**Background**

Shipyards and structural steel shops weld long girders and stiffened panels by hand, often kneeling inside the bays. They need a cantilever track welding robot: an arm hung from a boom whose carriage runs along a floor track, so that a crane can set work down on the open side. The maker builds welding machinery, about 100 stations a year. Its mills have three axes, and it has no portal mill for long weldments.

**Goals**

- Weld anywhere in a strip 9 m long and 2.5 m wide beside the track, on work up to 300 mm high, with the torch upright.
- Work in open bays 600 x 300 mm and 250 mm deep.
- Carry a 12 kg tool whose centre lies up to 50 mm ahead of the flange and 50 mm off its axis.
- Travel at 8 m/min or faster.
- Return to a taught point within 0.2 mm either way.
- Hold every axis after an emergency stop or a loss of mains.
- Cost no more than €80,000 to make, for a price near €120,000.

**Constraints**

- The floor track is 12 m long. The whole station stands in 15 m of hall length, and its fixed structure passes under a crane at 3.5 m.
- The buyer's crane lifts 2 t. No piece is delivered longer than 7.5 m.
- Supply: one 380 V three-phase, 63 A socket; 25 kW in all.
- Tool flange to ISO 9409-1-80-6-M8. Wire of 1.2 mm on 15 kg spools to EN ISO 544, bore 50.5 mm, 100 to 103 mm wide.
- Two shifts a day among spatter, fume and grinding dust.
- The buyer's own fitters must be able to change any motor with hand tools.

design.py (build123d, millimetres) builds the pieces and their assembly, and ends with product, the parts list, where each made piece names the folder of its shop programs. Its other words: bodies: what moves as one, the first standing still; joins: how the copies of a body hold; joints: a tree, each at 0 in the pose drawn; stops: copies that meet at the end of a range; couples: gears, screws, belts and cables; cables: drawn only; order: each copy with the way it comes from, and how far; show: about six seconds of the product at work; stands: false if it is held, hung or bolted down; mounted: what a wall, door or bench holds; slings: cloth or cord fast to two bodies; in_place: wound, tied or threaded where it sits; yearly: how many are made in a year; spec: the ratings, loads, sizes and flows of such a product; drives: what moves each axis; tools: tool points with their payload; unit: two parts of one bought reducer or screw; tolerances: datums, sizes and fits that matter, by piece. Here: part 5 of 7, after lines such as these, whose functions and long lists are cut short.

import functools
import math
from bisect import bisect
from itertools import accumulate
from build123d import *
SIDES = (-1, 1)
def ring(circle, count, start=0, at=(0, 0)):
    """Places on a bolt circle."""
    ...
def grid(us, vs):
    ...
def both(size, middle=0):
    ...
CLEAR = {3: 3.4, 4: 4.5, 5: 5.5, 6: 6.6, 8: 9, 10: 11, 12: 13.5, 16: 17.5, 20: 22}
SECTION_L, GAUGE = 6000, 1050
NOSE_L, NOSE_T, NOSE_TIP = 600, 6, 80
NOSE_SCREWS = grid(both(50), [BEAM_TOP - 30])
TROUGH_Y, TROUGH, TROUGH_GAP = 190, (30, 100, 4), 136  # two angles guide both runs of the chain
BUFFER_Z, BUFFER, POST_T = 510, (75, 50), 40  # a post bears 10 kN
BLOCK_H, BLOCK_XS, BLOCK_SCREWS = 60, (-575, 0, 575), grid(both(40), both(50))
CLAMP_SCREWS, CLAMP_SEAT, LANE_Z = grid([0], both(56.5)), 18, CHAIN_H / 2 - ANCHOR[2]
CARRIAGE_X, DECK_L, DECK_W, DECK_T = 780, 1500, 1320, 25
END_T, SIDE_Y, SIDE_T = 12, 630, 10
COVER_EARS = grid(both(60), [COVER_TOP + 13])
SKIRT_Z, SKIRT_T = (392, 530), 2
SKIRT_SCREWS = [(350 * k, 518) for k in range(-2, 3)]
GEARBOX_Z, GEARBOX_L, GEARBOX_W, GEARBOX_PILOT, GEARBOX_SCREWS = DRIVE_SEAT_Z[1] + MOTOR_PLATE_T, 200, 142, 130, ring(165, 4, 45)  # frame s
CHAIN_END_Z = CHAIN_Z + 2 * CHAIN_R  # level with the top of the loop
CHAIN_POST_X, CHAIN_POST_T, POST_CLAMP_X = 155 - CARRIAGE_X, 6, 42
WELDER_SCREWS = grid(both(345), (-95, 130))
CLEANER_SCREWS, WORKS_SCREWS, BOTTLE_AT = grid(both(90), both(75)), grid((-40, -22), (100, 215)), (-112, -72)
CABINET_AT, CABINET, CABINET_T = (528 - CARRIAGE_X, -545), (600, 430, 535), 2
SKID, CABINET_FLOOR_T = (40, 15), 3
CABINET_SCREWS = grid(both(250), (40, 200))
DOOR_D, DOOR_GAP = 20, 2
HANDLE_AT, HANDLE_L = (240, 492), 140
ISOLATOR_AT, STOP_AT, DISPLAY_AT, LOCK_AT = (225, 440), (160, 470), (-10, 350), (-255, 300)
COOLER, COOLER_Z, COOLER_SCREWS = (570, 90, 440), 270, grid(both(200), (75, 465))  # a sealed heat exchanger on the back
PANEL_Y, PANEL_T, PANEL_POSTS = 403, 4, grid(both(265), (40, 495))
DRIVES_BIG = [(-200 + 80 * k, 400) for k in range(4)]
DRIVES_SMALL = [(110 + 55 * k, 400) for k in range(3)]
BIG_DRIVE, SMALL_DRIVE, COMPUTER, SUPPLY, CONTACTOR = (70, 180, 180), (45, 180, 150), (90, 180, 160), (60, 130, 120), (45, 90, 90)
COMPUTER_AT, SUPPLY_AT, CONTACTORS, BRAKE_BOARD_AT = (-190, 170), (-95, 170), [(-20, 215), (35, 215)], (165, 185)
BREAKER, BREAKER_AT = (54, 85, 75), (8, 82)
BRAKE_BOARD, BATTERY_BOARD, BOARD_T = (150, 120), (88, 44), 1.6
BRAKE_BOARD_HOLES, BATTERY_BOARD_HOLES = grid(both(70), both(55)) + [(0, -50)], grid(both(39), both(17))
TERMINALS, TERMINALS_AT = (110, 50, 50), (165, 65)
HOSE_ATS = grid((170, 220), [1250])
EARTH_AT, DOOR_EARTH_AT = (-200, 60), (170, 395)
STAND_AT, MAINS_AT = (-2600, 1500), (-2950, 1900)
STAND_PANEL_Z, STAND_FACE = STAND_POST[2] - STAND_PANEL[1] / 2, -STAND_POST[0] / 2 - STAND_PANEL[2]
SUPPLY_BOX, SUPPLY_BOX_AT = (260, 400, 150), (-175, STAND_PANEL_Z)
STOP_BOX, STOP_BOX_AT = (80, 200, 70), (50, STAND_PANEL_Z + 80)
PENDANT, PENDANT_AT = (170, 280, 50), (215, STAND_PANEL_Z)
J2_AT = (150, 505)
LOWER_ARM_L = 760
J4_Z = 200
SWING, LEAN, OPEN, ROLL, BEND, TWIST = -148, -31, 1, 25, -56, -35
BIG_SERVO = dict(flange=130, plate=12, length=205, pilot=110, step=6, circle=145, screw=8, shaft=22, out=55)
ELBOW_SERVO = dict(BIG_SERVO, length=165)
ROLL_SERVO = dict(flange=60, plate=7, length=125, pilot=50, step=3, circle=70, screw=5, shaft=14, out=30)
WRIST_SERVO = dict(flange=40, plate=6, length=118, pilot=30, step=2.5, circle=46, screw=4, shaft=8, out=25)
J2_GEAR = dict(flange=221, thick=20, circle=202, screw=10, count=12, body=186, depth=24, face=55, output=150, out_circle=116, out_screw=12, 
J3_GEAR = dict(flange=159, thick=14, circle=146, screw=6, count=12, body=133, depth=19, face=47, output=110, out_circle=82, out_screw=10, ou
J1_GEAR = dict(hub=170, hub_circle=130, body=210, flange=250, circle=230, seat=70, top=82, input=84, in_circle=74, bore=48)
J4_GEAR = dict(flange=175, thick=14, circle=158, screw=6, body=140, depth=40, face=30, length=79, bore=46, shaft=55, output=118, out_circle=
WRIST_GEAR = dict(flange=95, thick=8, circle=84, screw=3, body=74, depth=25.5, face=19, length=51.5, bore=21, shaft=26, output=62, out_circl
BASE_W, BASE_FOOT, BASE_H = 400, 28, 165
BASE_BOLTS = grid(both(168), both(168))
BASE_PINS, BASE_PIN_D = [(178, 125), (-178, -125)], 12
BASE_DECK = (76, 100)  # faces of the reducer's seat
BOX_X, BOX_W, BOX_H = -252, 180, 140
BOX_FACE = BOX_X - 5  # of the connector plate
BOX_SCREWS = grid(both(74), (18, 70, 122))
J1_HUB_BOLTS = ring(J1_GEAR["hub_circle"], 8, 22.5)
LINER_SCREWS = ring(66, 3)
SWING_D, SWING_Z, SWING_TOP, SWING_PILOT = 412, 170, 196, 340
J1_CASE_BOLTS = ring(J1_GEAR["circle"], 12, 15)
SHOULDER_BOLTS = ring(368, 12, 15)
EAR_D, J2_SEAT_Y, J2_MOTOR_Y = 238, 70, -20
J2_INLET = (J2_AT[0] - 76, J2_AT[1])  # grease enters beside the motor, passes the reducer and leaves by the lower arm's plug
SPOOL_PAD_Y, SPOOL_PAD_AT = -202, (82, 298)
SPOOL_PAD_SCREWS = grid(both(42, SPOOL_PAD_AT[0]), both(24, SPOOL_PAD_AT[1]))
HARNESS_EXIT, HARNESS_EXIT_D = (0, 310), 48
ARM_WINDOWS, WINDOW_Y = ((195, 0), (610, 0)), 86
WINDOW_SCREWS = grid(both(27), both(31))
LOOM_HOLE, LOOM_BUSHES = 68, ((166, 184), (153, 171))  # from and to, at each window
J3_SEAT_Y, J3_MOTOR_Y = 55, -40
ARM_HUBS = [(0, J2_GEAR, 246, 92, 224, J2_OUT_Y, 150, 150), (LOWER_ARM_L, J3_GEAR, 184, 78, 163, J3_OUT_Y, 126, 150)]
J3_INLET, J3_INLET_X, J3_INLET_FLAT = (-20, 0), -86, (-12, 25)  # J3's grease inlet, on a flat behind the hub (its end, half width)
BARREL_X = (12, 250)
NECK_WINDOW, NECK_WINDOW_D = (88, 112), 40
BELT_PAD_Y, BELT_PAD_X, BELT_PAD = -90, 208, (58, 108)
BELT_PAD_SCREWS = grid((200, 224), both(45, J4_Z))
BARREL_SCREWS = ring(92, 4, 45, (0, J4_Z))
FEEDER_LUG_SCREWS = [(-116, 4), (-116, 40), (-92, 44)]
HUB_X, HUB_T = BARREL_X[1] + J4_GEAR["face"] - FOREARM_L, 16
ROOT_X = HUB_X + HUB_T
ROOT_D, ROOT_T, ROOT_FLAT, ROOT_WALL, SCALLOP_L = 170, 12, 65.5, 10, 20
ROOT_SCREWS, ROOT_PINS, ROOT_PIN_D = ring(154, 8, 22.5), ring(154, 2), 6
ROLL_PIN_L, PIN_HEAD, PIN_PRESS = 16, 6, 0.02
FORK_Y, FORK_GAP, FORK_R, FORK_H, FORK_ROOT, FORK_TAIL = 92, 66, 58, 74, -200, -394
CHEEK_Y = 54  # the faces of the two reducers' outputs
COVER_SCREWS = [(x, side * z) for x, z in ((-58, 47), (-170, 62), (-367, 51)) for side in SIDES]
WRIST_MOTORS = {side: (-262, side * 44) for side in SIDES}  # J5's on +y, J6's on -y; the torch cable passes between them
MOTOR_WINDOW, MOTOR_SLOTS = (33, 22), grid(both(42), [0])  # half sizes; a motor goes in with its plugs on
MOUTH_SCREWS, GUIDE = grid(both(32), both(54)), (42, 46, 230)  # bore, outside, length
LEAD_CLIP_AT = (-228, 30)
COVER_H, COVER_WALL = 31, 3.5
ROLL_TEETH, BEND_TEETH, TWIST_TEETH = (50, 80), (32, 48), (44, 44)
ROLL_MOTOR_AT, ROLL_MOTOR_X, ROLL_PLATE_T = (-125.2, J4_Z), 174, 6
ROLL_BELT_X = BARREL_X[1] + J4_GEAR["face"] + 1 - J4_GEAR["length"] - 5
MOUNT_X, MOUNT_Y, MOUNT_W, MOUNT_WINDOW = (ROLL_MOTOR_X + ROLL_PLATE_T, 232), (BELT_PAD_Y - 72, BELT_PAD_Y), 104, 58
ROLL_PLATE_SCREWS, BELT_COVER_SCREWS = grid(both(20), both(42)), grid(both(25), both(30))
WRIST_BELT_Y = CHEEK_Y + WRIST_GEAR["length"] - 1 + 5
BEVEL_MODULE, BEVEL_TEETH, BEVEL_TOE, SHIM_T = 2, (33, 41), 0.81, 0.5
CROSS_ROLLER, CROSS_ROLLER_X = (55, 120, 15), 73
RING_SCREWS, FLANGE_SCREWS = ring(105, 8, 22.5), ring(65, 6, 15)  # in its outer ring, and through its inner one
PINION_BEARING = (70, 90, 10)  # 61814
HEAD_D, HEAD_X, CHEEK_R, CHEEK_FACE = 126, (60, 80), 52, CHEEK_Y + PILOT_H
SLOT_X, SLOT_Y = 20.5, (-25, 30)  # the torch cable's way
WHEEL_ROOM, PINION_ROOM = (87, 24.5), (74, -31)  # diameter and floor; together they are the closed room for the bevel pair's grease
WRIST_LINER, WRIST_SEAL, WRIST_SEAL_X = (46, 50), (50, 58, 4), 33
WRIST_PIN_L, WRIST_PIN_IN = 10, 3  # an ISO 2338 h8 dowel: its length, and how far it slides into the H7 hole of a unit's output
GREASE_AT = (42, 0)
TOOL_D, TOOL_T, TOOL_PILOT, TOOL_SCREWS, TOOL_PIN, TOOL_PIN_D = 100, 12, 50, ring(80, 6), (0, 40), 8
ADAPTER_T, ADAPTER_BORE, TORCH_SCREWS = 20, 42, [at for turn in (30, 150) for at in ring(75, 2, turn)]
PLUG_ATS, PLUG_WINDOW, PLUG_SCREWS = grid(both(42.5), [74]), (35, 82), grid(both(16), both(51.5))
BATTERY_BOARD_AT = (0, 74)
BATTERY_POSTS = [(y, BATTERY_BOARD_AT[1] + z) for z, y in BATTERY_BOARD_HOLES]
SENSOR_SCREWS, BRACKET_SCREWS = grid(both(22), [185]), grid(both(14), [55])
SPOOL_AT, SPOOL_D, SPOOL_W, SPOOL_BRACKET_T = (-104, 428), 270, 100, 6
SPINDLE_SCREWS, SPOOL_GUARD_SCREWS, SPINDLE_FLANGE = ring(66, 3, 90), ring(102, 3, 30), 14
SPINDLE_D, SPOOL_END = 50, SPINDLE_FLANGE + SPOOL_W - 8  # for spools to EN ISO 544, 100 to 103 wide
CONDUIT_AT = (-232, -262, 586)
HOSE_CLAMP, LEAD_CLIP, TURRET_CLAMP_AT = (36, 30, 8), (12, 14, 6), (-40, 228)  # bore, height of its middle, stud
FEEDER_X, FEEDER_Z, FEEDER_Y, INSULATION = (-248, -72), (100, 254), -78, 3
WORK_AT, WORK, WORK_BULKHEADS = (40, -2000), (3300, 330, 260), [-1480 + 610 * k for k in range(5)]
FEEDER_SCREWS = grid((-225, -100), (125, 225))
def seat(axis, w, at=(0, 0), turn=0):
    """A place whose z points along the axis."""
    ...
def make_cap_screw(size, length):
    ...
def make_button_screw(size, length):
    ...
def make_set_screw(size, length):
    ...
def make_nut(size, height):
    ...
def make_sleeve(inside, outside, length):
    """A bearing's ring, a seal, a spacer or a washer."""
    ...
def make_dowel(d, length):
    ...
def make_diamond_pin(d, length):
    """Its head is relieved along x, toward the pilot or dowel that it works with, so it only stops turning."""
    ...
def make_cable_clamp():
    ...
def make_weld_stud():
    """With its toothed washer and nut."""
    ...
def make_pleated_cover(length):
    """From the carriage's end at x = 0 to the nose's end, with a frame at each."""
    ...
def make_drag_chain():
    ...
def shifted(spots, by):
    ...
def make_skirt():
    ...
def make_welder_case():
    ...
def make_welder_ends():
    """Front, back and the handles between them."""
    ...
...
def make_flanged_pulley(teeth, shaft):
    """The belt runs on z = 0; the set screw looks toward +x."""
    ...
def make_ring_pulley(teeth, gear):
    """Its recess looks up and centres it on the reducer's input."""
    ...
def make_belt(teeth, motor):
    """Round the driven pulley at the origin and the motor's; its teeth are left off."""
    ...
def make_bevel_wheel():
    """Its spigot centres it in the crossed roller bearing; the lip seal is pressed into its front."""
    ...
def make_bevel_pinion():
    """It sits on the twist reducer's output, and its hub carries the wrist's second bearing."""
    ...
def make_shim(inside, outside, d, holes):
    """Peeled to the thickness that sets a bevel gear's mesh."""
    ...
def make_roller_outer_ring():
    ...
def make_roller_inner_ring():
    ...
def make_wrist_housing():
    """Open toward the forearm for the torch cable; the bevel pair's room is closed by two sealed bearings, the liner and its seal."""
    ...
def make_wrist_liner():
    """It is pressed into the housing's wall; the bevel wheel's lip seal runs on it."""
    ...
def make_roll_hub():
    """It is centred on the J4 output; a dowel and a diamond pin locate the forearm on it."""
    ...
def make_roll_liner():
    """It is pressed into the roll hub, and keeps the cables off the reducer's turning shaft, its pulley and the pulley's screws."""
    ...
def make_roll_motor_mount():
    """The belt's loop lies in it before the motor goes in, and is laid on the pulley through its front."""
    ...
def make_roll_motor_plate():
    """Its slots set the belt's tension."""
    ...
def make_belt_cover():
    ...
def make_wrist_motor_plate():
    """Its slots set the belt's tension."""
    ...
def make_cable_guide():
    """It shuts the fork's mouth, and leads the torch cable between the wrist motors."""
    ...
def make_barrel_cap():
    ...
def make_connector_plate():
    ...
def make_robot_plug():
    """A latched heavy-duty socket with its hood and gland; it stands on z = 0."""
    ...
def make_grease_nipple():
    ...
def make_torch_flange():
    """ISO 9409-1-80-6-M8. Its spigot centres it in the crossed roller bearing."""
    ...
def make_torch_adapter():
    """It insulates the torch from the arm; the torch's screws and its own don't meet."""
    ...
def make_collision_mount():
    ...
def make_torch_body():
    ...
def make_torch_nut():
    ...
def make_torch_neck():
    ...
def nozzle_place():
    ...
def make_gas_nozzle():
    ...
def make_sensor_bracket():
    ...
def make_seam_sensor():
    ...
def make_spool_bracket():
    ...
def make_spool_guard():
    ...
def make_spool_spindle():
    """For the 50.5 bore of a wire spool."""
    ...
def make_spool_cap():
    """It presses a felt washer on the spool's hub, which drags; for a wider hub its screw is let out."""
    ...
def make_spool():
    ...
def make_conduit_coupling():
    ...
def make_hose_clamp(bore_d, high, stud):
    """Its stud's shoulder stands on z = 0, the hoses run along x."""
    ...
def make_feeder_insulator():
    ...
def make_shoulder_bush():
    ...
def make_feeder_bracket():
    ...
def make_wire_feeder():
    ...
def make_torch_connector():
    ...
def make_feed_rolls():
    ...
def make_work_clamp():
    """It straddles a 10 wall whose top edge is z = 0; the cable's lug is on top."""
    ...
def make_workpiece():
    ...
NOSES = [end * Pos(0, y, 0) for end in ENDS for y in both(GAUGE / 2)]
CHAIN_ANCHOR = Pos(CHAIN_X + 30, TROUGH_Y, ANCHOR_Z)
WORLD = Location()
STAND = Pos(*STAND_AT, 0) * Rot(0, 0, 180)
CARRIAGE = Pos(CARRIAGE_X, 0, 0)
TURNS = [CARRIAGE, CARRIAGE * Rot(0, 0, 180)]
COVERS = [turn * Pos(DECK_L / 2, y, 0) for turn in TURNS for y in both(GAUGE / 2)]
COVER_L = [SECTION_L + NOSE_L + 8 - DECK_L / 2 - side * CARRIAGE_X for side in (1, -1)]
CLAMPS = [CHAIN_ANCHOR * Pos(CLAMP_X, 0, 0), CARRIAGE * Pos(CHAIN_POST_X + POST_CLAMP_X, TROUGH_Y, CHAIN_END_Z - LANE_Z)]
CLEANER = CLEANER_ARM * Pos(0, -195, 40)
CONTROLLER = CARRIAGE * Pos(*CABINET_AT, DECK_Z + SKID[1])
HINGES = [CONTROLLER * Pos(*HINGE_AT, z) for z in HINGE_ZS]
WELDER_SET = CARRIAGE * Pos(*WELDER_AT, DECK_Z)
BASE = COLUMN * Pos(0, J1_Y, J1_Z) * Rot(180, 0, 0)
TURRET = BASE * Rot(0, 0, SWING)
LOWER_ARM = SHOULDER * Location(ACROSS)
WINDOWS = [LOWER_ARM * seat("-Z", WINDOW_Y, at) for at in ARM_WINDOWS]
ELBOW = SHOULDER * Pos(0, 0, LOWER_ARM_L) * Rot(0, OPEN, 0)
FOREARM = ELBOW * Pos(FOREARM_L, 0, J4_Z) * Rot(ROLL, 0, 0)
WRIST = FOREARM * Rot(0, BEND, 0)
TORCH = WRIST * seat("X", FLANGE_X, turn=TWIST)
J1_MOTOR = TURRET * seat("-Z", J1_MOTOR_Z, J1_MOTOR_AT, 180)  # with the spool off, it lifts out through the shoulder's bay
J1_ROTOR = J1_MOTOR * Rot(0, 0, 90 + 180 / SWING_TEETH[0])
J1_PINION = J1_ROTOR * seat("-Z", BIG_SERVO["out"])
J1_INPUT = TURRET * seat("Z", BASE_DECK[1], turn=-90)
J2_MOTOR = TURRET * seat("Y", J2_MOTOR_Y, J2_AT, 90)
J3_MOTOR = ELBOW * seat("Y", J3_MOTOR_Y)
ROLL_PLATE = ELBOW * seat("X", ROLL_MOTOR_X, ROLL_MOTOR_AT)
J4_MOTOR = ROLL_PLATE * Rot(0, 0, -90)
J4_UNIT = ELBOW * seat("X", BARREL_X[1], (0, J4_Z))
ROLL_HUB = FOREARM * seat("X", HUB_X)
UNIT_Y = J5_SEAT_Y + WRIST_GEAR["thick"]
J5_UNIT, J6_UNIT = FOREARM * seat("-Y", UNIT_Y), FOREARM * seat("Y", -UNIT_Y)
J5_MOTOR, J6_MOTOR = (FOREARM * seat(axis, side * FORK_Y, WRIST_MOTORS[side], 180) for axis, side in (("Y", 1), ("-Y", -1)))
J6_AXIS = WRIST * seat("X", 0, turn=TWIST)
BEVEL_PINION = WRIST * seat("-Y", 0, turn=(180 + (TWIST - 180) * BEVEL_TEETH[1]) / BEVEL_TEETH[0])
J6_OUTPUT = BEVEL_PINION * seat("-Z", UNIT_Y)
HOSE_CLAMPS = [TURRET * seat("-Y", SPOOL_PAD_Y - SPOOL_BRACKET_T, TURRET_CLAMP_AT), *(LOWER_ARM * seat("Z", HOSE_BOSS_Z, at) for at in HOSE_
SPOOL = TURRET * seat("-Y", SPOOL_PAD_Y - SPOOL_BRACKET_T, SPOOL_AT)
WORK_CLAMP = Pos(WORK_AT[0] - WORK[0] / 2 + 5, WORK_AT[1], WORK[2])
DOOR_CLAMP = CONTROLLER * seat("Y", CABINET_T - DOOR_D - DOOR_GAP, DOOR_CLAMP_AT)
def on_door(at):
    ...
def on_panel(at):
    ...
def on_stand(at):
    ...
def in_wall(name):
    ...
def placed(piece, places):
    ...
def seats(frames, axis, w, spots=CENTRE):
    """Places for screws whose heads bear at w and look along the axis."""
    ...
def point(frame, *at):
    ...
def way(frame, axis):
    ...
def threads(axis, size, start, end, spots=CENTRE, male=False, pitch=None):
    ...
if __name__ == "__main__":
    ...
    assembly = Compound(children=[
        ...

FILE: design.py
        *placed(make_cap_screw(6, 20), seats(J1_INPUT, "Z", J1_GEAR["input"] + 13, ring(J1_GEAR["in_circle"], 6))),  # M6 gear screw, thread lock
        *placed(make_cap_screw(10, 35), seats(TURRET, "-Z", SWING_Z - 20, J1_CASE_BOLTS)),  # M10 screw
        J1_MOTOR * make_servo_case(BIG_SERVO),  # Swing motor-1
        J1_ROTOR * make_servo_rotor(BIG_SERVO),  # Swing rotor-1
        J1_PINION * make_swing_pinion(),  # Swing pinion-1
        *placed(make_set_screw(6, 8), seats(J1_PINION, "Y", 19, [(0, 32.5)])),  # Swing set screw, thread lock
        *placed(make_cap_screw(8, 25), seats(J1_MOTOR, "-Z", -BIG_SERVO["plate"], servo_bolts(BIG_SERVO))),  # Motor screw
        TURRET * make_shoulder(),  # Shoulder-1
        TURRET * seat("Y", 62, HARNESS_EXIT) * make_sleeve(41, HARNESS_EXIT_D + 0.6, 66),  # Harness bush-1
        *placed(make_cap_screw(10, 30), seats(TURRET, "-Z", SWING_Z + 11, SHOULDER_BOLTS)),  # Shoulder screw
        BASE * make_arm_base(),  # Arm base-1
        BASE * make_connector_plate(),  # Connector plate-1
        *placed(make_robot_plug(), seats(BASE, "-X", BOX_FACE, PLUG_ATS)),  # Robot plug
        *placed(make_button_screw(4, 8), seats(BASE, "-X", BOX_FACE - 4, [p for at in PLUG_ATS for p in shifted(PLUG_SCREWS, at)])),  # M4 button screw, thread lock
        *placed(make_standoff(3, 10, 4), seats(BASE, "X", BOX_X, BATTERY_POSTS)),  # Board standoff
        BASE * seat("X", BOX_X + 10, BATTERY_BOARD_AT, 90) * make_battery_board(),  # Battery board-1
        *placed(make_button_screw(3, 6), seats(BASE, "X", BOX_X + 10 + BOARD_T, BATTERY_POSTS)),  # Board screw
        *placed(make_cap_screw(5, 12), seats(BASE, "-X", BOX_FACE, BOX_SCREWS)),  # M5 short screw, thread lock
        *placed(make_cap_screw(12, 45), seats(BASE, "-Z", BASE_DECK[0], J1_HUB_BOLTS)),  # Hub screw
        BASE * Pos(0, 0, BASE_DECK[0]) * make_swing_liner(),  # Swing liner-1
        *placed(make_cap_screw(4, 12), seats(BASE, "-Z", BASE_DECK[0] - 4, LINER_SCREWS)),  # M4 screw, thread lock
        TURRET * seat("Y", J2_SEAT_Y, J2_AT) * make_cycloid_case(J2_GEAR),  # Shoulder reducer case-1
        LOWER_ARM * Pos(0, 0, J2_SEAT_Y) * make_cycloid_output(J2_GEAR),  # Shoulder reducer output-1
        J2_MOTOR * make_cycloid_input(),  # Shoulder reducer input-1
        *placed(make_cap_screw(10, 40), seats(TURRET, "Y", J2_SEAT_Y + J2_GEAR["thick"], case_bolts(J2_GEAR, J2_AT))),  # M10 long screw
        J2_MOTOR * make_servo_case(BIG_SERVO),  # Shoulder motor-1
        J2_MOTOR * make_servo_rotor(BIG_SERVO),  # Shoulder rotor-1
        *placed(make_cap_screw(8, 20), seats(J2_MOTOR, "-Z", -BIG_SERVO["plate"], servo_bolts(BIG_SERVO))),  # M8 screw, thread lock
        *placed(make_cap_screw(6, 60), seats(J2_MOTOR, "Z", 100)),  # Input screw, thread lock
        LOWER_ARM * make_lower_arm(),  # Lower arm-1
        *placed(make_window_cover(), WINDOWS),  # Window cover
        *placed(make_button_screw(4, 8), seats(WINDOWS, "Z", 3, WINDOW_SCREWS)),  # M4 button screw, thread lock
        *placed(make_cap_screw(8, 12), seats([LOWER_ARM * Pos(hub[0], 0, well_floor(hub[6])) for hub in ARM_HUBS], "Z", 0)),  # Grease plug
        *placed(make_sleeve(LOOM_HOLE - 8, LOOM_HOLE + 0.6, 18), [LOWER_ARM * seat("Z", low, at) for at, (low, high) in zip(ARM_WINDOWS, LOOM_BUSHES)]),  # Loom bush
        *placed(make_cap_screw(12, 45), seats(LOWER_ARM, "Z", ARM_HUBS[0][6], output_bolts(J2_GEAR))),  # Hub screw
        ELBOW * make_elbow(),  # Elbow-1
        *placed(make_sleeve(36, NECK_WINDOW_D + 0.6, 18), [ELBOW * seat(axis, y, NECK_WINDOW) for axis, y in (("Y", 31), ("-Y", -30))]),  # Neck bush
        ELBOW * seat("Y", J3_SEAT_Y) * make_cycloid_case(J3_GEAR),  # Elbow reducer case-1
        LOWER_ARM * Pos(LOWER_ARM_L, 0, J3_SEAT_Y) * make_cycloid_output(J3_GEAR),  # Elbow reducer output-1
        J3_MOTOR * make_cycloid_input(),  # Elbow reducer input-1
        *placed(make_cap_screw(6, 30), seats(ELBOW, "Y", J3_SEAT_Y + J3_GEAR["thick"], case_bolts(J3_GEAR))),  # M6 long screw
        J3_MOTOR * make_servo_case(ELBOW_SERVO),  # Elbow motor-1
        J3_MOTOR * make_servo_rotor(ELBOW_SERVO),  # Elbow rotor-1
        *placed(make_cap_screw(8, 25), seats(J3_MOTOR, "-Z", -BIG_SERVO["plate"], servo_bolts(BIG_SERVO))),  # Motor screw
        *placed(make_cap_screw(6, 60), seats(J3_MOTOR, "Z", 100)),  # Input screw, thread lock
        J4_UNIT * make_wave_housing(J4_GEAR),  # Roll reducer housing-1
        J4_UNIT * Rot(0, 0, ROLL) * make_wave_output(J4_GEAR),  # Roll reducer output-1
        J4_UNIT * make_wave_input(J4_GEAR),  # Roll reducer input-1
        ELBOW * seat("X", ROLL_BELT_X, (0, J4_Z)) * make_ring_pulley(ROLL_TEETH[1], J4_GEAR),  # Roll pulley-1
        *placed(make_cap_screw(4, 14), seats(ELBOW, "-X", ROLL_BELT_X - 5, ring(J4_GEAR["in_circle"], 6, 0, (0, J4_Z)))),  # M4 pulley screw, thread lock
        *placed(make_cap_screw(6, 25), seats(J4_UNIT, "Z", J4_GEAR["thick"], case_bolts(J4_GEAR))),  # Roll unit screw
        J4_MOTOR * make_servo_case(ROLL_SERVO),  # Roll motor-1
        J4_MOTOR * make_servo_rotor(ROLL_SERVO),  # Roll rotor-1
        J4_MOTOR * Pos(0, 0, ROLL_BELT_X - ROLL_MOTOR_X) * make_flanged_pulley(ROLL_TEETH[0], 14),  # Roll motor pulley-1
        *placed(make_set_screw(3, 5), seats(J4_MOTOR, "X", 11.5, [(0, ROLL_BELT_X - ROLL_MOTOR_X - 9)])),  # Hub set screw, thread lock
        ELBOW * make_roll_motor_mount(),  # Roll motor mount-1
        ROLL_PLATE * make_roll_motor_plate(),  # Roll motor plate-1
        *placed(make_cap_screw(5, 12), seats(J4_MOTOR, "-Z", -ROLL_SERVO["plate"], servo_bolts(ROLL_SERVO))),  # Roll motor screw
        *placed(make_sleeve(5.3, 10, 1), seats(ROLL_PLATE, "-Z", 0, ROLL_PLATE_SCREWS)),  # Slot washer
        *placed(make_cap_screw(5, 16), seats(ROLL_PLATE, "-Z", -1, ROLL_PLATE_SCREWS)),  # Slot screw
        ELBOW * seat("X", MOUNT_X[1], ROLL_MOTOR_AT) * make_belt_cover(),  # Belt cover-1
        *placed(make_button_screw(4, 8), seats(ELBOW, "X", MOUNT_X[1] + 2, shifted(BELT_COVER_SCREWS, ROLL_MOTOR_AT))),  # Belt cover screw
        *placed(make_cap_screw(5, 80), seats(ELBOW, "-Y", BELT_PAD_Y - 68, BELT_PAD_SCREWS)),  # Mount screw
        ELBOW * seat("X", ROLL_BELT_X, (0, J4_Z)) * make_belt(ROLL_TEETH, (ROLL_MOTOR_AT[0], 0)),  # Roll belt-1
        ELBOW * seat("-X", BARREL_X[0], (0, J4_Z)) * make_barrel_cap(),  # Barrel cap-1
        ELBOW * seat("-X", BARREL_X[0] - 3, (0, J4_Z)) * make_grommet(40, 3, 30),  # Barrel grommet-1
        *placed(make_cap_screw(5, 12), seats(ELBOW, "-X", BARREL_X[0] - 3, BARREL_SCREWS)),  # M5 short screw, thread lock
        *placed(make_cap_screw(10, 40), seats(LOWER_ARM, "Z", ARM_HUBS[1][6], output_bolts(J3_GEAR, (LOWER_ARM_L, 0)))),  # M10 long screw
        ROLL_HUB * make_roll_hub(),  # Roll hub-1
        ROLL_HUB * seat("-Z", ROLL_PIN_L - J4_GEAR["pin"], output_pin(J4_GEAR)[0], 180 / J4_GEAR["out_count"]) * make_diamond_pin(J4_GEAR["pin"], ROLL_PIN_L),  # Diamond pin-1
        *placed(make_cap_screw(6, 20), seats(ROLL_HUB, "Z", HUB_T - 6.5, output_bolts(J4_GEAR))),  # Roll hub screw
        ROLL_HUB * Pos(0, 0, HUB_T) * make_roll_liner(),  # Roll liner-1
        ROLL_HUB * seat("Z", HUB_T + PIN_HEAD - ROLL_PIN_L, ROOT_PINS[0]) * make_dowel(ROOT_PIN_D, ROLL_PIN_L),  # Roll dowel-1
        ROLL_HUB * seat("Z", HUB_T + PIN_HEAD - ROLL_PIN_L, ROOT_PINS[1]) * make_diamond_pin(ROOT_PIN_D, ROLL_PIN_L),  # Diamond pin-2
        FOREARM * make_forearm(),  # Forearm-1
        *placed(make_cap_screw(6, 25), seats(FOREARM, "X", ROOT_X + ROOT_T, ROOT_SCREWS)),  # Root screw
        FOREARM * seat("X", FORK_ROOT) * make_cable_guide(),  # Cable guide-1
        *placed(make_button_screw(4, 10), seats(FOREARM, "X", FORK_ROOT + 4, MOUTH_SCREWS)),  # Guide screw
        WRIST * make_wrist_housing(),  # Wrist housing-1
        WRIST * seat("X", 0) * make_wrist_liner(),  # Wrist liner-1
        WRIST * seat("Y", -CHEEK_FACE) * make_sleeve(80.1, *PINION_BEARING[1:]),  # Pinion bearing outer ring-1
        WRIST * seat("Y", -CHEEK_FACE) * make_sleeve(PINION_BEARING[0], 80, PINION_BEARING[2]),  # Pinion bearing inner ring-1
        WRIST * Pos(*GREASE_AT, CHEEK_R) * make_grease_nipple(),  # Grease nipple-2
        TURRET * seat("-Y", J2_MOTOR_Y, J2_INLET) * make_grease_nipple(),  # Grease nipple-3
        ELBOW * seat("-X", J3_INLET_X, J3_INLET) * make_grease_nipple(),  # Grease nipple-4
        *placed(make_set_screw(6, 6), seats(WRIST, "-Z", -CHEEK_R - 1, [GREASE_AT]) + seats(WRIST, "-Y", PINION_ROOM[1], cheek_bolts())),  # Wrist plug, thread sealant
        J5_UNIT * make_wave_housing(WRIST_GEAR),  # Bend reducer housing-1
        WRIST * seat("-Y", UNIT_Y) * make_wave_output(WRIST_GEAR),  # Bend reducer output-1
        J5_UNIT * make_wave_input(WRIST_GEAR),  # Bend reducer input-1
        *placed(make_dowel(WRIST_GEAR["pin"], WRIST_PIN_L), seats([WRIST * seat("-Y", UNIT_Y), J6_OUTPUT], "Z", WRIST_GEAR["face"] - WRIST_PIN_IN, output_pin(WRIST_GEAR))),  # Wrist dowel
        *placed(make_cap_screw(3, 14), seats([J5_UNIT, J6_UNIT], "-Z", 0, case_bolts(WRIST_GEAR))),  # M3 screw
        *placed(make_cap_screw(4, 30), seats(WRIST, "-Y", SLOT_Y[1], cheek_bolts())),  # Cheek screw, thread lock
        FOREARM * seat("-Y", WRIST_BELT_Y) * make_ring_pulley(BEND_TEETH[1], WRIST_GEAR),  # Bend pulley-1
        FOREARM * seat("Y", -WRIST_BELT_Y) * make_ring_pulley(TWIST_TEETH[1], WRIST_GEAR),  # Twist pulley-1
        *placed(make_cap_screw(3, 14), seats([J5_UNIT, J6_UNIT], "-Z", UNIT_Y - WRIST_BELT_Y - 5, ring(WRIST_GEAR["in_circle"], 6))),  # M3 pulley screw, thread lock
        J6_UNIT * make_wave_housing(WRIST_GEAR),  # Twist reducer housing-1
        J6_OUTPUT * make_wave_output(WRIST_GEAR),  # Twist reducer output-1
        J6_UNIT * make_wave_input(WRIST_GEAR),  # Twist reducer input-1
        J6_OUTPUT * Pos(0, 0, WRIST_GEAR["face"]) * make_shim(30, 60, CLEAR[4], output_bolts(WRIST_GEAR) + output_pin(WRIST_GEAR)),  # Pinion shim-1
        BEVEL_PINION * make_bevel_pinion(),  # Bevel pinion-1
        *placed(make_cap_screw(4, 16), seats(BEVEL_PINION, "-Z", CHEEK_Y - SHIM_T - 10, output_bolts(WRIST_GEAR))),  # Bevel screw, thread lock
        J6_AXIS * make_bevel_wheel(),  # Bevel wheel-1
        J6_AXIS * Pos(0, 0, WRIST_SEAL_X) * make_sleeve(*WRIST_SEAL),  # Wrist seal-1
        J6_AXIS * Pos(0, 0, CROSS_ROLLER_X - SHIM_T) * make_shim(56, 76, CLEAR[5], FLANGE_SCREWS),  # Wheel shim-1
        WRIST * seat("X", CROSS_ROLLER_X) * make_roller_outer_ring(),  # Flange bearing outer ring-1
        J6_AXIS * Pos(0, 0, CROSS_ROLLER_X) * make_roller_inner_ring(),  # Flange bearing inner ring-1
        *placed(make_cap_screw(5, 20), seats(WRIST, "X", CROSS_ROLLER_X + CROSS_ROLLER[2] - 5.4, RING_SCREWS)),  # M5 screw
        TORCH * make_torch_flange(),  # Torch flange-1
        *placed(make_cap_screw(5, 30), seats(TORCH, "Z", -5.5, FLANGE_SCREWS)),  # Flange screw, thread lock
        J5_MOTOR * make_servo_case(WRIST_SERVO),  # Bend motor-1
        J5_MOTOR * make_servo_rotor(WRIST_SERVO),  # Bend rotor-1

        J5_MOTOR * Pos(0, 0, WRIST_BELT_Y - FORK_Y) * make_flanged_pulley(BEND_TEETH[0], 8),  # Bend motor pulley-1
        J6_MOTOR * make_servo_case(WRIST_SERVO),  # Twist motor-1
        J6_MOTOR * make_servo_rotor(WRIST_SERVO),  # Twist rotor-1
        J6_MOTOR * Pos(0, 0, WRIST_BELT_Y - FORK_Y) * make_flanged_pulley(TWIST_TEETH[0], 8),  # Twist motor pulley-1
        *placed(make_wrist_motor_plate(), [J5_MOTOR, J6_MOTOR]),  # Wrist motor plate
        *placed(make_button_screw(4, 8), seats([J5_MOTOR, J6_MOTOR], "Z", 4, servo_bolts(WRIST_SERVO)[::2])),  # M4 button screw, thread lock
        *placed(make_set_screw(3, 5), seats([J5_MOTOR, J6_MOTOR], "X", 8.5, [(0, WRIST_BELT_Y - FORK_Y - 9)])),  # Hub set screw, thread lock
        *placed(make_cap_screw(4, 12), seats([J5_MOTOR, J6_MOTOR], "Z", 4, MOTOR_SLOTS)),  # M4 screw, thread lock
        FOREARM * seat("-Y", WRIST_BELT_Y) * make_belt(BEND_TEETH, WRIST_MOTORS[1]),  # Bend belt-1
        FOREARM * seat("-Y", -WRIST_BELT_Y) * make_belt(TWIST_TEETH, WRIST_MOTORS[-1]),  # Twist belt-1
        *placed(make_wrist_cover(), [FOREARM * seat("Y", FORK_Y), FOREARM * seat("-Y", -FORK_Y)]),  # Wrist cover
        *placed(make_cap_screw(4, 30), seats(FOREARM, "Y", FORK_Y + COVER_H - 8, COVER_SCREWS) + seats(FOREARM, "-Y", 8 - FORK_Y - COVER_H, COVER_SCREWS)),  # Cover screw
        FOREARM * seat("-Z", -FORK_H, LEAD_CLIP_AT) * make_hose_clamp(*LEAD_CLIP),  # Lead clip-1
        *placed(make_dowel(BASE_PIN_D, 30), seats(BASE, "Z", -16, BASE_PINS)),  # Base dowel
        *placed(make_cap_screw(16, 55), seats(BASE, "Z", BASE_FOOT - 2, BASE_BOLTS)),  # Base bolt
        TORCH * seat("Z", -8, TOOL_PIN) * make_dowel(TOOL_PIN_D, 16),  # Tool dowel-1
        TORCH * make_torch_adapter(),  # Torch adapter-1
        *placed(make_cap_screw(8, 16), seats(TORCH, "Z", 7, TOOL_SCREWS)),  # Adapter screw
        TORCH * make_collision_mount(),  # Collision mount-1
        TORCH * make_torch_body(),  # Torch body-1
        TORCH * make_torch_nut(),  # Torch nut-1
        TORCH * make_torch_neck(),  # Torch neck-1
        TORCH * nozzle_place() * make_gas_nozzle(),  # Gas nozzle-1
        *placed(make_cap_screw(5, 20), seats(TORCH, "Z", ADAPTER_T + 10, TORCH_SCREWS)),  # M5 screw
        TORCH * make_seam_sensor(),  # Seam sensor-1
        TORCH * make_sensor_bracket(),  # Sensor bracket-1
        *placed(make_cap_screw(5, 16), seats(TORCH, "-Y", 46, SENSOR_SCREWS)),  # Sensor screw
        *placed(make_cap_screw(5, 16), seats(TORCH, "Y", 52, BRACKET_SCREWS)),  # Sensor screw
        ELBOW * make_wire_feeder(),  # Wire feeder-1
        ELBOW * make_feed_rolls(),  # Feed rolls-1
        ELBOW * make_torch_connector(),  # Torch connector-1
        ELBOW * make_feeder_bracket(),  # Feeder bracket-1
        ELBOW * make_feeder_insulator(),  # Feeder insulator-1
        *placed(make_shoulder_bush(), seats(ELBOW, "Y", J3_SEAT_Y + 6, FEEDER_SCREWS)),  # Feeder bush
        *placed(make_cap_screw(6, 20), seats(ELBOW, "Y", J3_SEAT_Y + 8, FEEDER_SCREWS)),  # Feeder screw, thread lock
        ELBOW * seat("-X", FEEDER_X[0], (-45, sum(FEEDER_Z) / 2)) * make_conduit_coupling(),  # Conduit coupling-1
        *placed(make_cap_screw(8, 20), seats(ELBOW, "Y", J3_SEAT_Y + 6, FEEDER_LUG_SCREWS)),  # M8 screw, thread lock
        TURRET * make_spool_bracket(),  # Spool bracket-1
        SPOOL * make_spool_guard(),  # Spool guard-1
        *placed(make_button_screw(4, 8), seats(SPOOL, "Z", 2, SPOOL_GUARD_SCREWS)),  # Spool guard screw
        SPOOL * make_spool_spindle(),  # Spool spindle-1
        *placed(make_cap_screw(8, 20), seats(SPOOL, "-Z", -SPOOL_BRACKET_T, SPINDLE_SCREWS)),  # M8 screw, thread lock
        TURRET * Pos(*CONDUIT_AT) * make_conduit_coupling(),  # Conduit coupling-2
        TURRET * seat("-Z", CONDUIT_AT[2] - SPOOL_BRACKET_T, CONDUIT_AT[:2]) * make_nut(12, 6),  # Coupling nut-1
        *placed(make_cap_screw(10, 20), seats(TURRET, "-Y", SPOOL_PAD_Y - SPOOL_BRACKET_T, SPOOL_PAD_SCREWS)),  # Bracket screw, thread lock
        SPOOL * Pos(0, 0, SPINDLE_FLANGE) * make_spool(),  # Spool-1
        SPOOL * Pos(0, 0, SPINDLE_FLANGE + 5) * make_sleeve(150, 250, SPOOL_W - 10),  # Wire coil-1
        SPOOL * Pos(0, 0, SPINDLE_FLANGE + SPOOL_W - 0.5) * make_sleeve(SPINDLE_D, 72, 2.5),  # Drag washer-1
        SPOOL * Pos(0, 0, SPOOL_END) * make_spool_cap(),  # Spool cap-1
        *placed(make_cap_screw(10, 35), seats(SPOOL, "Z", SPOOL_END + 17)),  # Spool screw, thread lock
        *placed(make_hose_clamp(*HOSE_CLAMP), HOSE_CLAMPS),  # Hose clamp
        CLEANER * make_cleaner_body(),  # Cleaner body-1
        CLEANER * make_cleaner_works(),  # Cleaner works-1
        *placed(make_cap_screw(6, 16), seats(CLEANER, "-Y", -63, WORKS_SCREWS)),  # M6 screw, thread lock
        *placed(make_cap_screw(8, 20), seats(CLEANER, "Z", 8, CLEANER_SCREWS)),  # M8 screw, thread lock
        CLEANER * make_spray_bottle(),  # Spray bottle-1
        WELDER_SET * make_water_cooler(),  # Water cooler-1
        WELDER_SET * make_welder_case(),  # Welder case-1
        WELDER_SET * make_welder_ends(),  # Welder ends-1
        *placed(make_cap_screw(8, 16), seats(WELDER_SET, "Z", 4, WELDER_SCREWS)),  # Welder screw, thread lock
        CONTROLLER * make_cabinet_floor(),  # Cabinet floor-1
        *placed(make_cabinet_skid(), [CONTROLLER * Pos(x, 0, 0) for x in both(CABINET_SCREWS[-1][0])]),  # Cabinet skid
        CONTROLLER * make_cabinet_back(),  # Cabinet back-1
        CONTROLLER * make_cabinet_shell(),  # Cabinet shell-1
        CONTROLLER * make_door_frame(),  # Door frame-1
        CONTROLLER * Pos(*EARTH_AT, CABINET_FLOOR_T) * make_weld_stud(),  # Earth stud-2
        *placed(make_hinge_pin_half(), HINGES),  # Hinge pin
        *placed(make_bow_handle(), [CONTROLLER * seat(axis, side * CABINET[0] / 2, HANDLE_AT) for axis, side in (("-X", -1), ("X", 1))]),  # Cabinet handle
        *placed(make_sleeve(6, 12, 20), seats(CONTROLLER, "-Y", CABINET[1] - CABINET_FLOOR_T, PANEL_POSTS)),  # Panel bush
        CONTROLLER * make_heat_exchanger(),  # Heat exchanger-1
        *placed(make_cap_screw(6, 12), seats(CONTROLLER, "-Y", CABINET[1] - CABINET_FLOOR_T, COOLER_SCREWS)),  # Exchanger screw, thread lock
        CONTROLLER * make_cabinet_panel(),  # Cabinet panel-1
        *placed(make_button_screw(6, 10), seats(CONTROLLER, "-Y", PANEL_Y, PANEL_POSTS)),  # M6 button screw, thread lock
        *placed(make_panel_unit(BIG_DRIVE), [on_panel(at) for at in DRIVES_BIG]),  # Large drive
        *placed(make_panel_unit(SMALL_DRIVE), [on_panel(at) for at in DRIVES_SMALL]),  # Small drive
        on_panel(COMPUTER_AT) * make_panel_unit(COMPUTER),  # Motion computer-1
        on_panel(SUPPLY_AT) * make_panel_unit(SUPPLY),  # Power supply-1
        on_panel(TERMINALS_AT) * make_panel_unit(TERMINALS),  # Motor terminals-1
        on_panel(BREAKER_AT) * make_panel_unit(BREAKER),  # Circuit breaker-1
        *placed(make_panel_unit(CONTACTOR), [on_panel(at) for at in CONTACTORS]),  # Contactor
        *placed(make_button_screw(4, 8), seats(CONTROLLER, "-Y", PANEL_Y - 3, [p for at, size in panel_units() for p in panel_screws(at, size)])),  # M4 button screw, thread lock
        *placed(make_standoff(3, 10, 4), seats(CONTROLLER, "-Y", PANEL_Y, shifted(BRAKE_BOARD_HOLES, BRAKE_BOARD_AT))),  # Board standoff
        CONTROLLER * seat("-Y", PANEL_Y - 10, BRAKE_BOARD_AT) * make_brake_board(),  # Brake board-1
        *placed(make_button_screw(3, 6), seats(CONTROLLER, "-Y", PANEL_Y - 10 - BOARD_T, shifted(BRAKE_BOARD_HOLES, BRAKE_BOARD_AT))),  # Board screw
        in_wall("mains") * make_cable_entry("mains"),  # Mains entry-1
        in_wall("track") * make_cable_entry("track"),  # Track entry-1
        in_wall("power") * make_cable_entry("power"),  # Power entry-1
        in_wall("signal") * make_cable_entry("signal"),  # Signal entry-1
        in_wall("switch") * make_cable_entry("switch"),  # Switch entry-1
        in_wall("earth") * make_cable_entry("earth"),  # Earth entry-1
        CONTROLLER * make_cabinet_door(),  # Cabinet door-1
        CONTROLLER * make_door_gasket(),  # Door gasket-1
        CONTROLLER * seat("Y", CABINET_T - DOOR_D - DOOR_GAP, DOOR_EARTH_AT) * make_weld_stud(),  # Earth stud-3
        DOOR_CLAMP * make_door_clamp(),  # Door cable clamp-1
        *placed(make_hinge_eye_half(), HINGES),  # Hinge eye
        on_door(ISOLATOR_AT) * make_isolator(),  # Isolator plate-1
        on_door(ISOLATOR_AT) * make_isolator_knob(),  # Isolator knob-1
        on_door(STOP_AT) * make_stop_button(),  # Stop button-1
        on_door(LOCK_AT) * make_lock_case(),  # Lock case-1
        on_door(LOCK_AT) * make_lock_handle(),  # Lock handle-1
        on_door(ISOLATOR_AT) * make_panel_nut(52, 75),  # Isolator block-1
        on_door(STOP_AT) * make_panel_nut(32, 50),  # Stop contacts-1
        on_door(LOCK_AT) * make_panel_nut(0, 0),  # Lock nut-1
        on_door(LOCK_AT) * make_lock_tongue(),  # Lock tongue-1
        *placed(make_button_screw(6, 10), seats(on_door(LOCK_AT), "-Z", -DOOR_D - DOOR_GAP - 7)),  # M6 button screw, thread lock
        on_door(DISPLAY_AT) * make_display(),  # Display-1
        *placed(make_cap_screw(8, 35), seats(CONTROLLER, "Z", CABINET_FLOOR_T, CABINET_SCREWS)),  # Cabinet screw
        *placed(make_cable_clamp(), CLAMPS),  # Cable clamp
        *placed(make_cap_screw(6, 25), seats(CLAMPS, "Z", CLAMP_SEAT, CLAMP_SCREWS)),  # Clamp screw
        Pos(0, TROUGH_Y, 0) * make_drag_chain(),  # Drag chain-1
        *placed(make_button_screw(6, 10), seats(CHAIN_ANCHOR, "Z", 4, grid([45], both(45)))),  # M6 button screw, thread lock
        *placed(make_button_screw(6, 10), seats(CARRIAGE, "Z", CHAIN_END_Z - LANE_Z + 4, grid([CHAIN_POST_X], both(45, TROUGH_Y)))),  # M6 button screw, thread lock
        *placed(make_pleated_cover(COVER_L[0]), COVERS[:2]),  # Right pleated cover
        *placed(make_pleated_cover(COVER_L[1]), COVERS[2:]),  # Left pleated cover
        *placed(make_button_screw(6, 10), seats(COVERS, "X", 3, COVER_EARS)),  # M6 button screw, thread lock
        *placed(make_button_screw(6, 10), seats(NOSES, "X", NOSE_L + 11, NOSE_SCREWS)),  # M6 button screw, thread lock
        *placed(make_skirt(), TURNS),  # Skirt
        *placed(make_button_screw(6, 10), seats(TURNS, "Y", SIDE_Y + SIDE_T + SKIRT_T, SKIRT_SCREWS)),  # M6 button screw, thread lock
        Pos(*WORK_AT, 0) * make_workpiece(),  # Workpiece-1
        WORK_CLAMP * make_work_clamp(),  # Work clamp-1
        *placed(make_hose_coupling(), seats(WORLD, "Z", 13, HOSE_ATS)),  # Hose plug
        STAND * make_stand_foot(),  # Stand foot-1
        STAND * make_stand_post(),  # Stand post-1
        STAND * make_stand_panel(),  # Stand panel-1
        on_stand(SUPPLY_BOX_AT) * make_supply_box(),  # Supply box-1
        on_stand(STOP_BOX_AT) * make_stop_box(),  # Stop box-1
        on_stand(PENDANT_AT) * make_pendant_holder(),  # Pendant holder-1
        *placed(make_button_screw(6, 10), seats(STAND, "-Y", STAND_FACE - 6, [p for at, size in stand_units() for p in stand_screws(at, size)])),  # Stand screw, nylon patch
        on_stand(PENDANT_AT) * make_teach_pendant(),  # Teach pendant-1
        seat("Z", 55, MAINS_AT) * make_mains_plug(),  # Mains plug-1
    ])

STEEL, GEAR_STEEL, ALLOY = "mild steel S235", "alloy steel 42CrMo4", "aluminium 6061-T6"
BLUE, ARM_BLUE, YELLOW, GREY, BLACK = "#1f86dc paint", "#2f6fe8 paint", "#f0d83c paint", "#aab2cc paint", "black paint"
EARTH_WIRE = "green-yellow plastic"
BIG_MOTOR = "AC servo motor 1.8 kW, 11.5 N m, 4000 rpm at most, with 24 V brake 19 N m and absolute encoder"
ELBOW_MOTOR = "AC servo motor 850 W, 5.4 N m, 3000 rpm at most, with 24 V brake 12 N m and absolute encoder"
ROLL_MOTOR = "AC servo motor 400 W, 1.27 N m, 6000 rpm at most, with 24 V brake 1.3 N m and absolute encoder"
WRIST_MOTOR = "AC servo motor 150 W, 0.48 N m, 6000 rpm at most, with 24 V brake 0.5 N m and absolute encoder"
GEARBOX_NAME = "planetary gearbox 142, 40 to 1, 700 N m, shaft 40 x 110, with clamping hub"
J1_REDUCER = "cycloidal reducer, hollow, 36.75 to 1, 980 N m, sealed, main bearing 2450 N m"
J2_REDUCER = "cycloidal reducer 121 to 1, 1225 N m, sealed, main bearing 3430 N m"
J3_REDUCER = "cycloidal reducer 105 to 1, 412 N m, sealed, main bearing 1660 N m"
J4_REDUCER = "strain wave reducer, hollow unit 40, 50 to 1, 137 N m, bore 46, output bearing 849 N m"
J5_REDUCER = J6_REDUCER = "strain wave reducer, hollow unit 20 with a pilot and a dowel hole on its output, 80 to 1, 34 N m, bore 21, output bearing 187 N m"
FLANGE_BEARING = "bolted crossed roller bearing 55 x 120 x 15, sealed, tilting moment 1254 N m"
TORCH_NAME = "water-cooled robot MIG torch 500 A with collision switch, contact tip 1.2"
TRAVEL = [side * (SECTION_L - BUFFER[1] - DECK_L / 2) - CARRIAGE_X for side in SIDES]  # buffer to buffer; the limit switches trip sooner


def made(folder, material, finish, **more):
    return {"folder": folder, "material": material, "finish": finish, **more}


def bought(name, finish, material, grams, **more):
    return {"bought": name, "finish": finish, "material": material, "grams": grams, **more}


def output_threads(gear):
    return threads("Z", gear["out_screw"], gear["face"], gear["face"] - 2 * gear["out_screw"], output_bolts(gear))


def input_threads(gear):
    low = gear["face"] + 1 - gear["length"]
    return threads("Z", gear["in_screw"], low, low + 5, ring(gear["in_circle"], 6))


def hinge(name, on, moves, frame, axis="Z", **more):
    return {"name": name, "type": "hinge", "on": on, "moves": moves, "at": point(frame, 0, 0, 0), "axis": way(frame, axis), **more}


product = {
    "name": "Cantilever track welding robot",
    "yearly": 100,
    "pieces": {
        "Bottom flange": made("bottom_flange", STEEL, BLUE),
        "Beam web": made("beam_web", STEEL, BLUE),
        "Top flange": made("top_flange", STEEL, BLUE),
        "Beam rib": made("beam_rib", STEEL, BLUE),
        "Joint plate": made("joint_plate", STEEL, BLUE),
        "Cross member": made("cross_member", STEEL, BLUE),
        "Rail seat": made("rail_seat", STEEL, BLUE),
        "Rail edge": made("rail_edge", STEEL, BLUE),
        "Rack seat": made("rack_seat", STEEL, BLUE),
        "Chain trough": made("chain_trough", STEEL, BLUE),
        "Glide bar": made("glide_bar", STEEL, BLUE),
        "Short glide bar": made("short_glide_bar", STEEL, BLUE),
        "Anchor plate": made("anchor_plate", STEEL, BLUE),
        "Earth stud": bought("weld-on earth stud M6 with toothed washer and nut", "copper", "steel", 8),
        "Limit flag": made("limit_flag", STEEL, BLUE),
        "Nose side": made("nose_side", STEEL, BLUE),
        "Nose top": made("nose_top", STEEL, BLUE),
        "Nose end": made("nose_end", STEEL, BLUE),
        "Levelling foot": bought("levelling foot M20, base 120 with anchor lug, 3000 kg", "blackened steel", "steel", 2100, threads=threads("Z", 20, 62, 126, male=True)),
        "Foot nut": {"bought": "ISO4032 M20", "finish": "blackened steel"},
        "Foot lock nut": {"bought": "ISO4035 M20", "finish": "blackened steel"},
        "Joint bolt": {"bought": "ISO4017 M16x70"},
        "Joint dowel": {"bought": "ISO2338 16x40"},
        "Joint nut": {"bought": "ISO4032 M16"},
        "Rail": bought("profile rail 45, 3990 long, ends ground for butting", "ground steel", "bearing steel", 41500),
        "Rail screw": {"bought": "ISO4762 M12x35"},
        "Rack": bought("rack module 3, 29 x 29, 212 teeth, hardened and ground", "ground steel", "steel C45", 11500),
        "End rack": bought("rack module 3, 29 x 29, 106 teeth, hardened and ground", "ground steel", "steel C45", 5750),
        "Rack screw": {"bought": "ISO4762 M8x35"},
        "Deck": made("deck", STEEL, BLUE),
        "Long girder": made("long_girder", STEEL, BLUE),
        "Cross girder": made("cross_girder", STEEL, BLUE),
        "Bearer": made("bearer", STEEL, BLUE),
        "Carriage end": made("carriage_end", STEEL, BLUE),
        "Carriage side": made("carriage_side", STEEL, BLUE),
        "Drive seat": made("drive_seat", STEEL, BLUE),
        "Shelf": made("shelf", STEEL, BLUE),
        "Shelf gusset": made("shelf_gusset", STEEL, BLUE),
        "Rail block": bought("profile rail block 45, flanged, 77.6 kN, with end wipers and oil inlet", "ground steel", "bearing steel", 2790, threads=threads("Z", 12, BLOCK_H, BLOCK_H - 22, BLOCK_SCREWS)),
        "Block screw": {"bought": "ISO4762 M12x45"},
        "Deck cap": bought("flush hole cap 22", "#1f86dc plastic", "LDPE", 2),
        "Felt axle": bought("felt pinion module 3, 24 teeth, on its axle", "zinc steel", "steel", 90, threads=threads("Z", 8, 0, 14, male=True)),
        "Felt pinion": bought("felt pinion module 3, 24 teeth, on its axle", "grey felt", "felt", 30),
        "Stop post": made("stop_post", STEEL, BLUE),
        "End buffer": bought("end buffer 75 x 50, stud M12", "black rubber", "rubber", 330, threads=threads("Z", 12, 0, -18, male=True)),
        "Post bolt": {"bought": "ISO4017 M16x90"},
        "Track gearbox": bought(GEARBOX_NAME, BLACK, "steel", 11500, threads=threads("Z", 10, 0, 20, GEARBOX_SCREWS) + threads("Z", 8, GEARBOX_L, GEARBOX_L - 22, servo_bolts(BIG_SERVO))),
        "Gearbox output": bought(GEARBOX_NAME, "bright steel", "steel", 3800),
        "Gearbox input": bought(GEARBOX_NAME, "bright steel", "steel", 1700),
        "Motor plate": made("motor_plate", STEEL, BLUE),
        "Gearbox screw": {"bought": "ISO4762 M10x30"},
        "Motor screw": {"bought": "ISO4762 M8x25", "finish": "zinc steel"},
        "Track pinion": made("track_pinion", GEAR_STEEL, "blackened steel"),
        "Pinion set screw, thread lock": {"bought": "ISO4026 M8x10"},
        "Track motor": bought(BIG_MOTOR, BLACK, "aluminium and steel", 8250),
        "Track rotor": bought(BIG_MOTOR, "bright steel", "steel", 2750, threads=threads("Z", 6, 55, 37)),
        "Plate washer": bought("hardened washer DIN 6340, 13 x 35 x 5", "blackened steel", "steel", 32),
        "Plate screw": {"bought": "ISO4762 M12x40"},
        "Plate dowel": {"bought": "ISO2338 10x30"},
        "Limit switch": bought("inductive limit switch 24 V, normally closed, 15 mm range", "black plastic", "PBT-GF30", 160),
        "Switch screw": {"bought": "ISO4762 M5x40"},
        "Lubricator": bought("automatic lubricator 24 V, 250 ml, seven metered outlets", "white plastic", "PA6", 900),
        "M6 screw, thread lock": {"bought": "ISO4762 M6x16"},
        "Chain post": made("chain_post", STEEL, BLUE),
        "M8 screw, thread lock": {"bought": "ISO4762 M8x20"},
        "Column foot": made("column_foot", STEEL, BLUE),
        "Column back": made("column_back", STEEL, BLUE),
        "Column side": made("column_side", STEEL, BLUE),
        "Column port side": made("column_port_side", STEEL, BLUE),
        "Column diaphragm": made("column_diaphragm", STEEL, BLUE),
        "Column front": made("column_front", STEEL, BLUE),
        "Column cap": made("column_cap", STEEL, BLUE),
        "Cleaner arm": made("cleaner_arm", STEEL, BLACK),
        "Cleaner plate": made("cleaner_plate", STEEL, BLACK),
        "Foot bolt": {"bought": "ISO4762 M20x45"},
        "Boom top": made("boom_top", STEEL, BLUE),
        "Eye bush": bought("weld-on threaded bush M16, 40 x 20", BLUE, "steel", 165, threads=threads("Z", 16, 0, 20)),
        "Boom side": made("boom_side", STEEL, BLUE),
        "Boom port side": made("boom_port_side", STEEL, BLUE),
        "Boom diaphragm": made("boom_diaphragm", STEEL, BLUE),
        "Boom nose": made("boom_nose", STEEL, BLUE),
        "Boom tail": made("boom_tail", STEEL, BLUE),
        "Boom root": made("boom_root", STEEL, BLUE),
        "Arm pad": made("arm_pad", STEEL, BLUE),
        "Boom floor": made("boom_floor", STEEL, BLUE),
        "Tail floor": made("tail_floor", STEEL, BLUE),
        "Eye bolt": bought("eye bolt DIN 580 M16", "zinc steel", "steel", 280, threads=threads("Z", 16, 0, -27, male=True)),
        "Column bolt": {"bought": "ISO4762 M20x50"},
        "Column port ring": bought("cable grommet 110 x 12", "black rubber", "rubber EPDM", 37),
        "Column hose ring": bought("cable grommet 80 x 12", "black rubber", "rubber EPDM", 27),
        "Boom port ring": bought("cable grommet 140 x 10", "black rubber", "rubber EPDM", 47),
        "Swing plate": made("swing_plate", "ductile iron", ARM_BLUE),
        "Liner seal": bought("rotary shaft seal 45 x 62 x 8, NBR", "black rubber", "rubber NBR", 20),
        "Stop pin": made("stop_pin", "steel C45", "blackened steel"),
        "Stop buffer": bought("buffer sleeve 24.4 x 30 x 17, 90 Shore A", "black rubber", "rubber", 5),
        "Grease outlet plug": {"bought": "ISO4762 M6x8"},
        "Grease nipple": bought("grease nipple M6", "zinc steel", "steel", 4, threads=threads("Z", 6, 0, -6, male=True)),
        "Swing reducer hub": bought(J1_REDUCER, "bright steel", "alloy steel", 7800, threads=threads("Z", 12, 0, 22, J1_HUB_BOLTS)),
        "Swing reducer case": bought(J1_REDUCER, "blackened steel", "alloy steel", 10500),
        "Swing reducer input": bought(J1_REDUCER, "bright steel", "alloy steel", 1000, threads=threads("Z", 6, J1_GEAR["input"], J1_GEAR["input"] - 10, ring(J1_GEAR["in_circle"], 6))),
        "Swing gear": made("swing_gear", GEAR_STEEL, "blackened steel"),
        "M6 gear screw, thread lock": {"bought": "ISO4762 M6x20"},
        "M10 screw": {"bought": "ISO4762 M10x35"},
        "Swing motor": bought(BIG_MOTOR, BLACK, "aluminium and steel", 8250),
        "Swing rotor": bought(BIG_MOTOR, "bright steel", "steel", 2750, threads=threads("Z", 6, 55, 37)),
        "Swing pinion": made("swing_pinion", GEAR_STEEL, "blackened steel"),
        "Swing set screw, thread lock": {"bought": "ISO4026 M6x8"},
        "Shoulder": made("shoulder", "ductile iron", ARM_BLUE),
        "Harness bush": bought("slit cable bush 48 x 66", "black rubber", "rubber EPDM", 35),
        "Shoulder screw": {"bought": "ISO4762 M10x30"},
        "Arm base": made("arm_base", "ductile iron", ARM_BLUE),
        "Connector plate": made("connector_plate", STEEL, "zinc steel"),
        "Robot plug": bought("heavy-duty connector size 16B, 40 poles 16 A, with socket, hood and gland", "grey aluminium", "aluminium", 650),
        "M4 button screw, thread lock": {"bought": "ISO7380 M4x8"},
        "Board standoff": bought("hexagon standoff M3 x 10, male and female", "brass", "brass", 2, threads=threads("Z", 3, 0, -4, male=True) + threads("Z", 3, 10, 4)),
        "Battery board": made("battery_board", "FR4", "green"),
        "Board screw": {"bought": "ISO7380 M3x6"},
        "M5 short screw, thread lock": {"bought": "ISO4762 M5x12"},
        "Hub screw": {"bought": "ISO4762 M12x45"},
        "Swing liner": made("swing_liner", "steel C45", "bright steel"),
        "M4 screw, thread lock": {"bought": "ISO4762 M4x12"},
        "Shoulder reducer case": bought(J2_REDUCER, "blackened steel", "alloy steel", 5560),
        "Shoulder reducer output": bought(J2_REDUCER, "bright steel", "alloy steel", 7840, threads=output_threads(J2_GEAR)),
        "Shoulder reducer input": bought(J2_REDUCER, "bright steel", "alloy steel", 500),
        "M10 long screw": {"bought": "ISO4762 M10x40"},
        "Shoulder motor": bought(BIG_MOTOR, BLACK, "aluminium and steel", 8250),
        "Shoulder rotor": bought(BIG_MOTOR, "bright steel", "steel", 2750, threads=threads("Z", 6, 55, 37)),
        "Input screw, thread lock": {"bought": "ISO4762 M6x60"},
        "Lower arm": made("lower_arm", "ductile iron", ARM_BLUE),
        "Window cover": made("window_cover", STEEL, ARM_BLUE),
        "Grease plug": {"bought": "ISO4762 M8x12"},
        "Loom bush": bought("slit cable bush 68 x 18", "black rubber", "rubber EPDM", 17),
        "Elbow": made("elbow", "aluminium A356", ARM_BLUE),
        "Neck bush": bought("slit cable bush 40 x 18", "black rubber", "rubber EPDM", 5),
        "Elbow reducer case": bought(J3_REDUCER, "blackened steel", "alloy steel", 2520),
        "Elbow reducer output": bought(J3_REDUCER, "bright steel", "alloy steel", 3280, threads=output_threads(J3_GEAR)),
        "Elbow reducer input": bought(J3_REDUCER, "bright steel", "alloy steel", 500),
        "M6 long screw": {"bought": "ISO4762 M6x30"},
        "Elbow motor": bought(ELBOW_MOTOR, BLACK, "aluminium and steel", 5625),
        "Elbow rotor": bought(ELBOW_MOTOR, "bright steel", "steel", 1875, threads=threads("Z", 6, 55, 37)),
        "Roll reducer housing": bought(J4_REDUCER, ARM_BLUE, "alloy steel", 5300),
        "Roll reducer output": bought(J4_REDUCER, "bright steel", "bearing steel", 1700, threads=output_threads(J4_GEAR)),
        "Roll reducer input": bought(J4_REDUCER, "bright steel", "alloy steel", 700, threads=input_threads(J4_GEAR)),
        "Roll pulley": bought("timing pulley HTD 3M, 80 teeth, bore 46, recess 64", "aluminium", "aluminium", 75),
        "M4 pulley screw, thread lock": {"bought": "ISO4762 M4x14"},
        "M5 screw": {"bought": "ISO4762 M5x20"},
        "Roll unit screw": {"bought": "ISO4762 M6x25"},
        "Roll motor": bought(ROLL_MOTOR, BLACK, "aluminium and steel", 1275),
        "Roll rotor": bought(ROLL_MOTOR, "bright steel", "steel", 425),
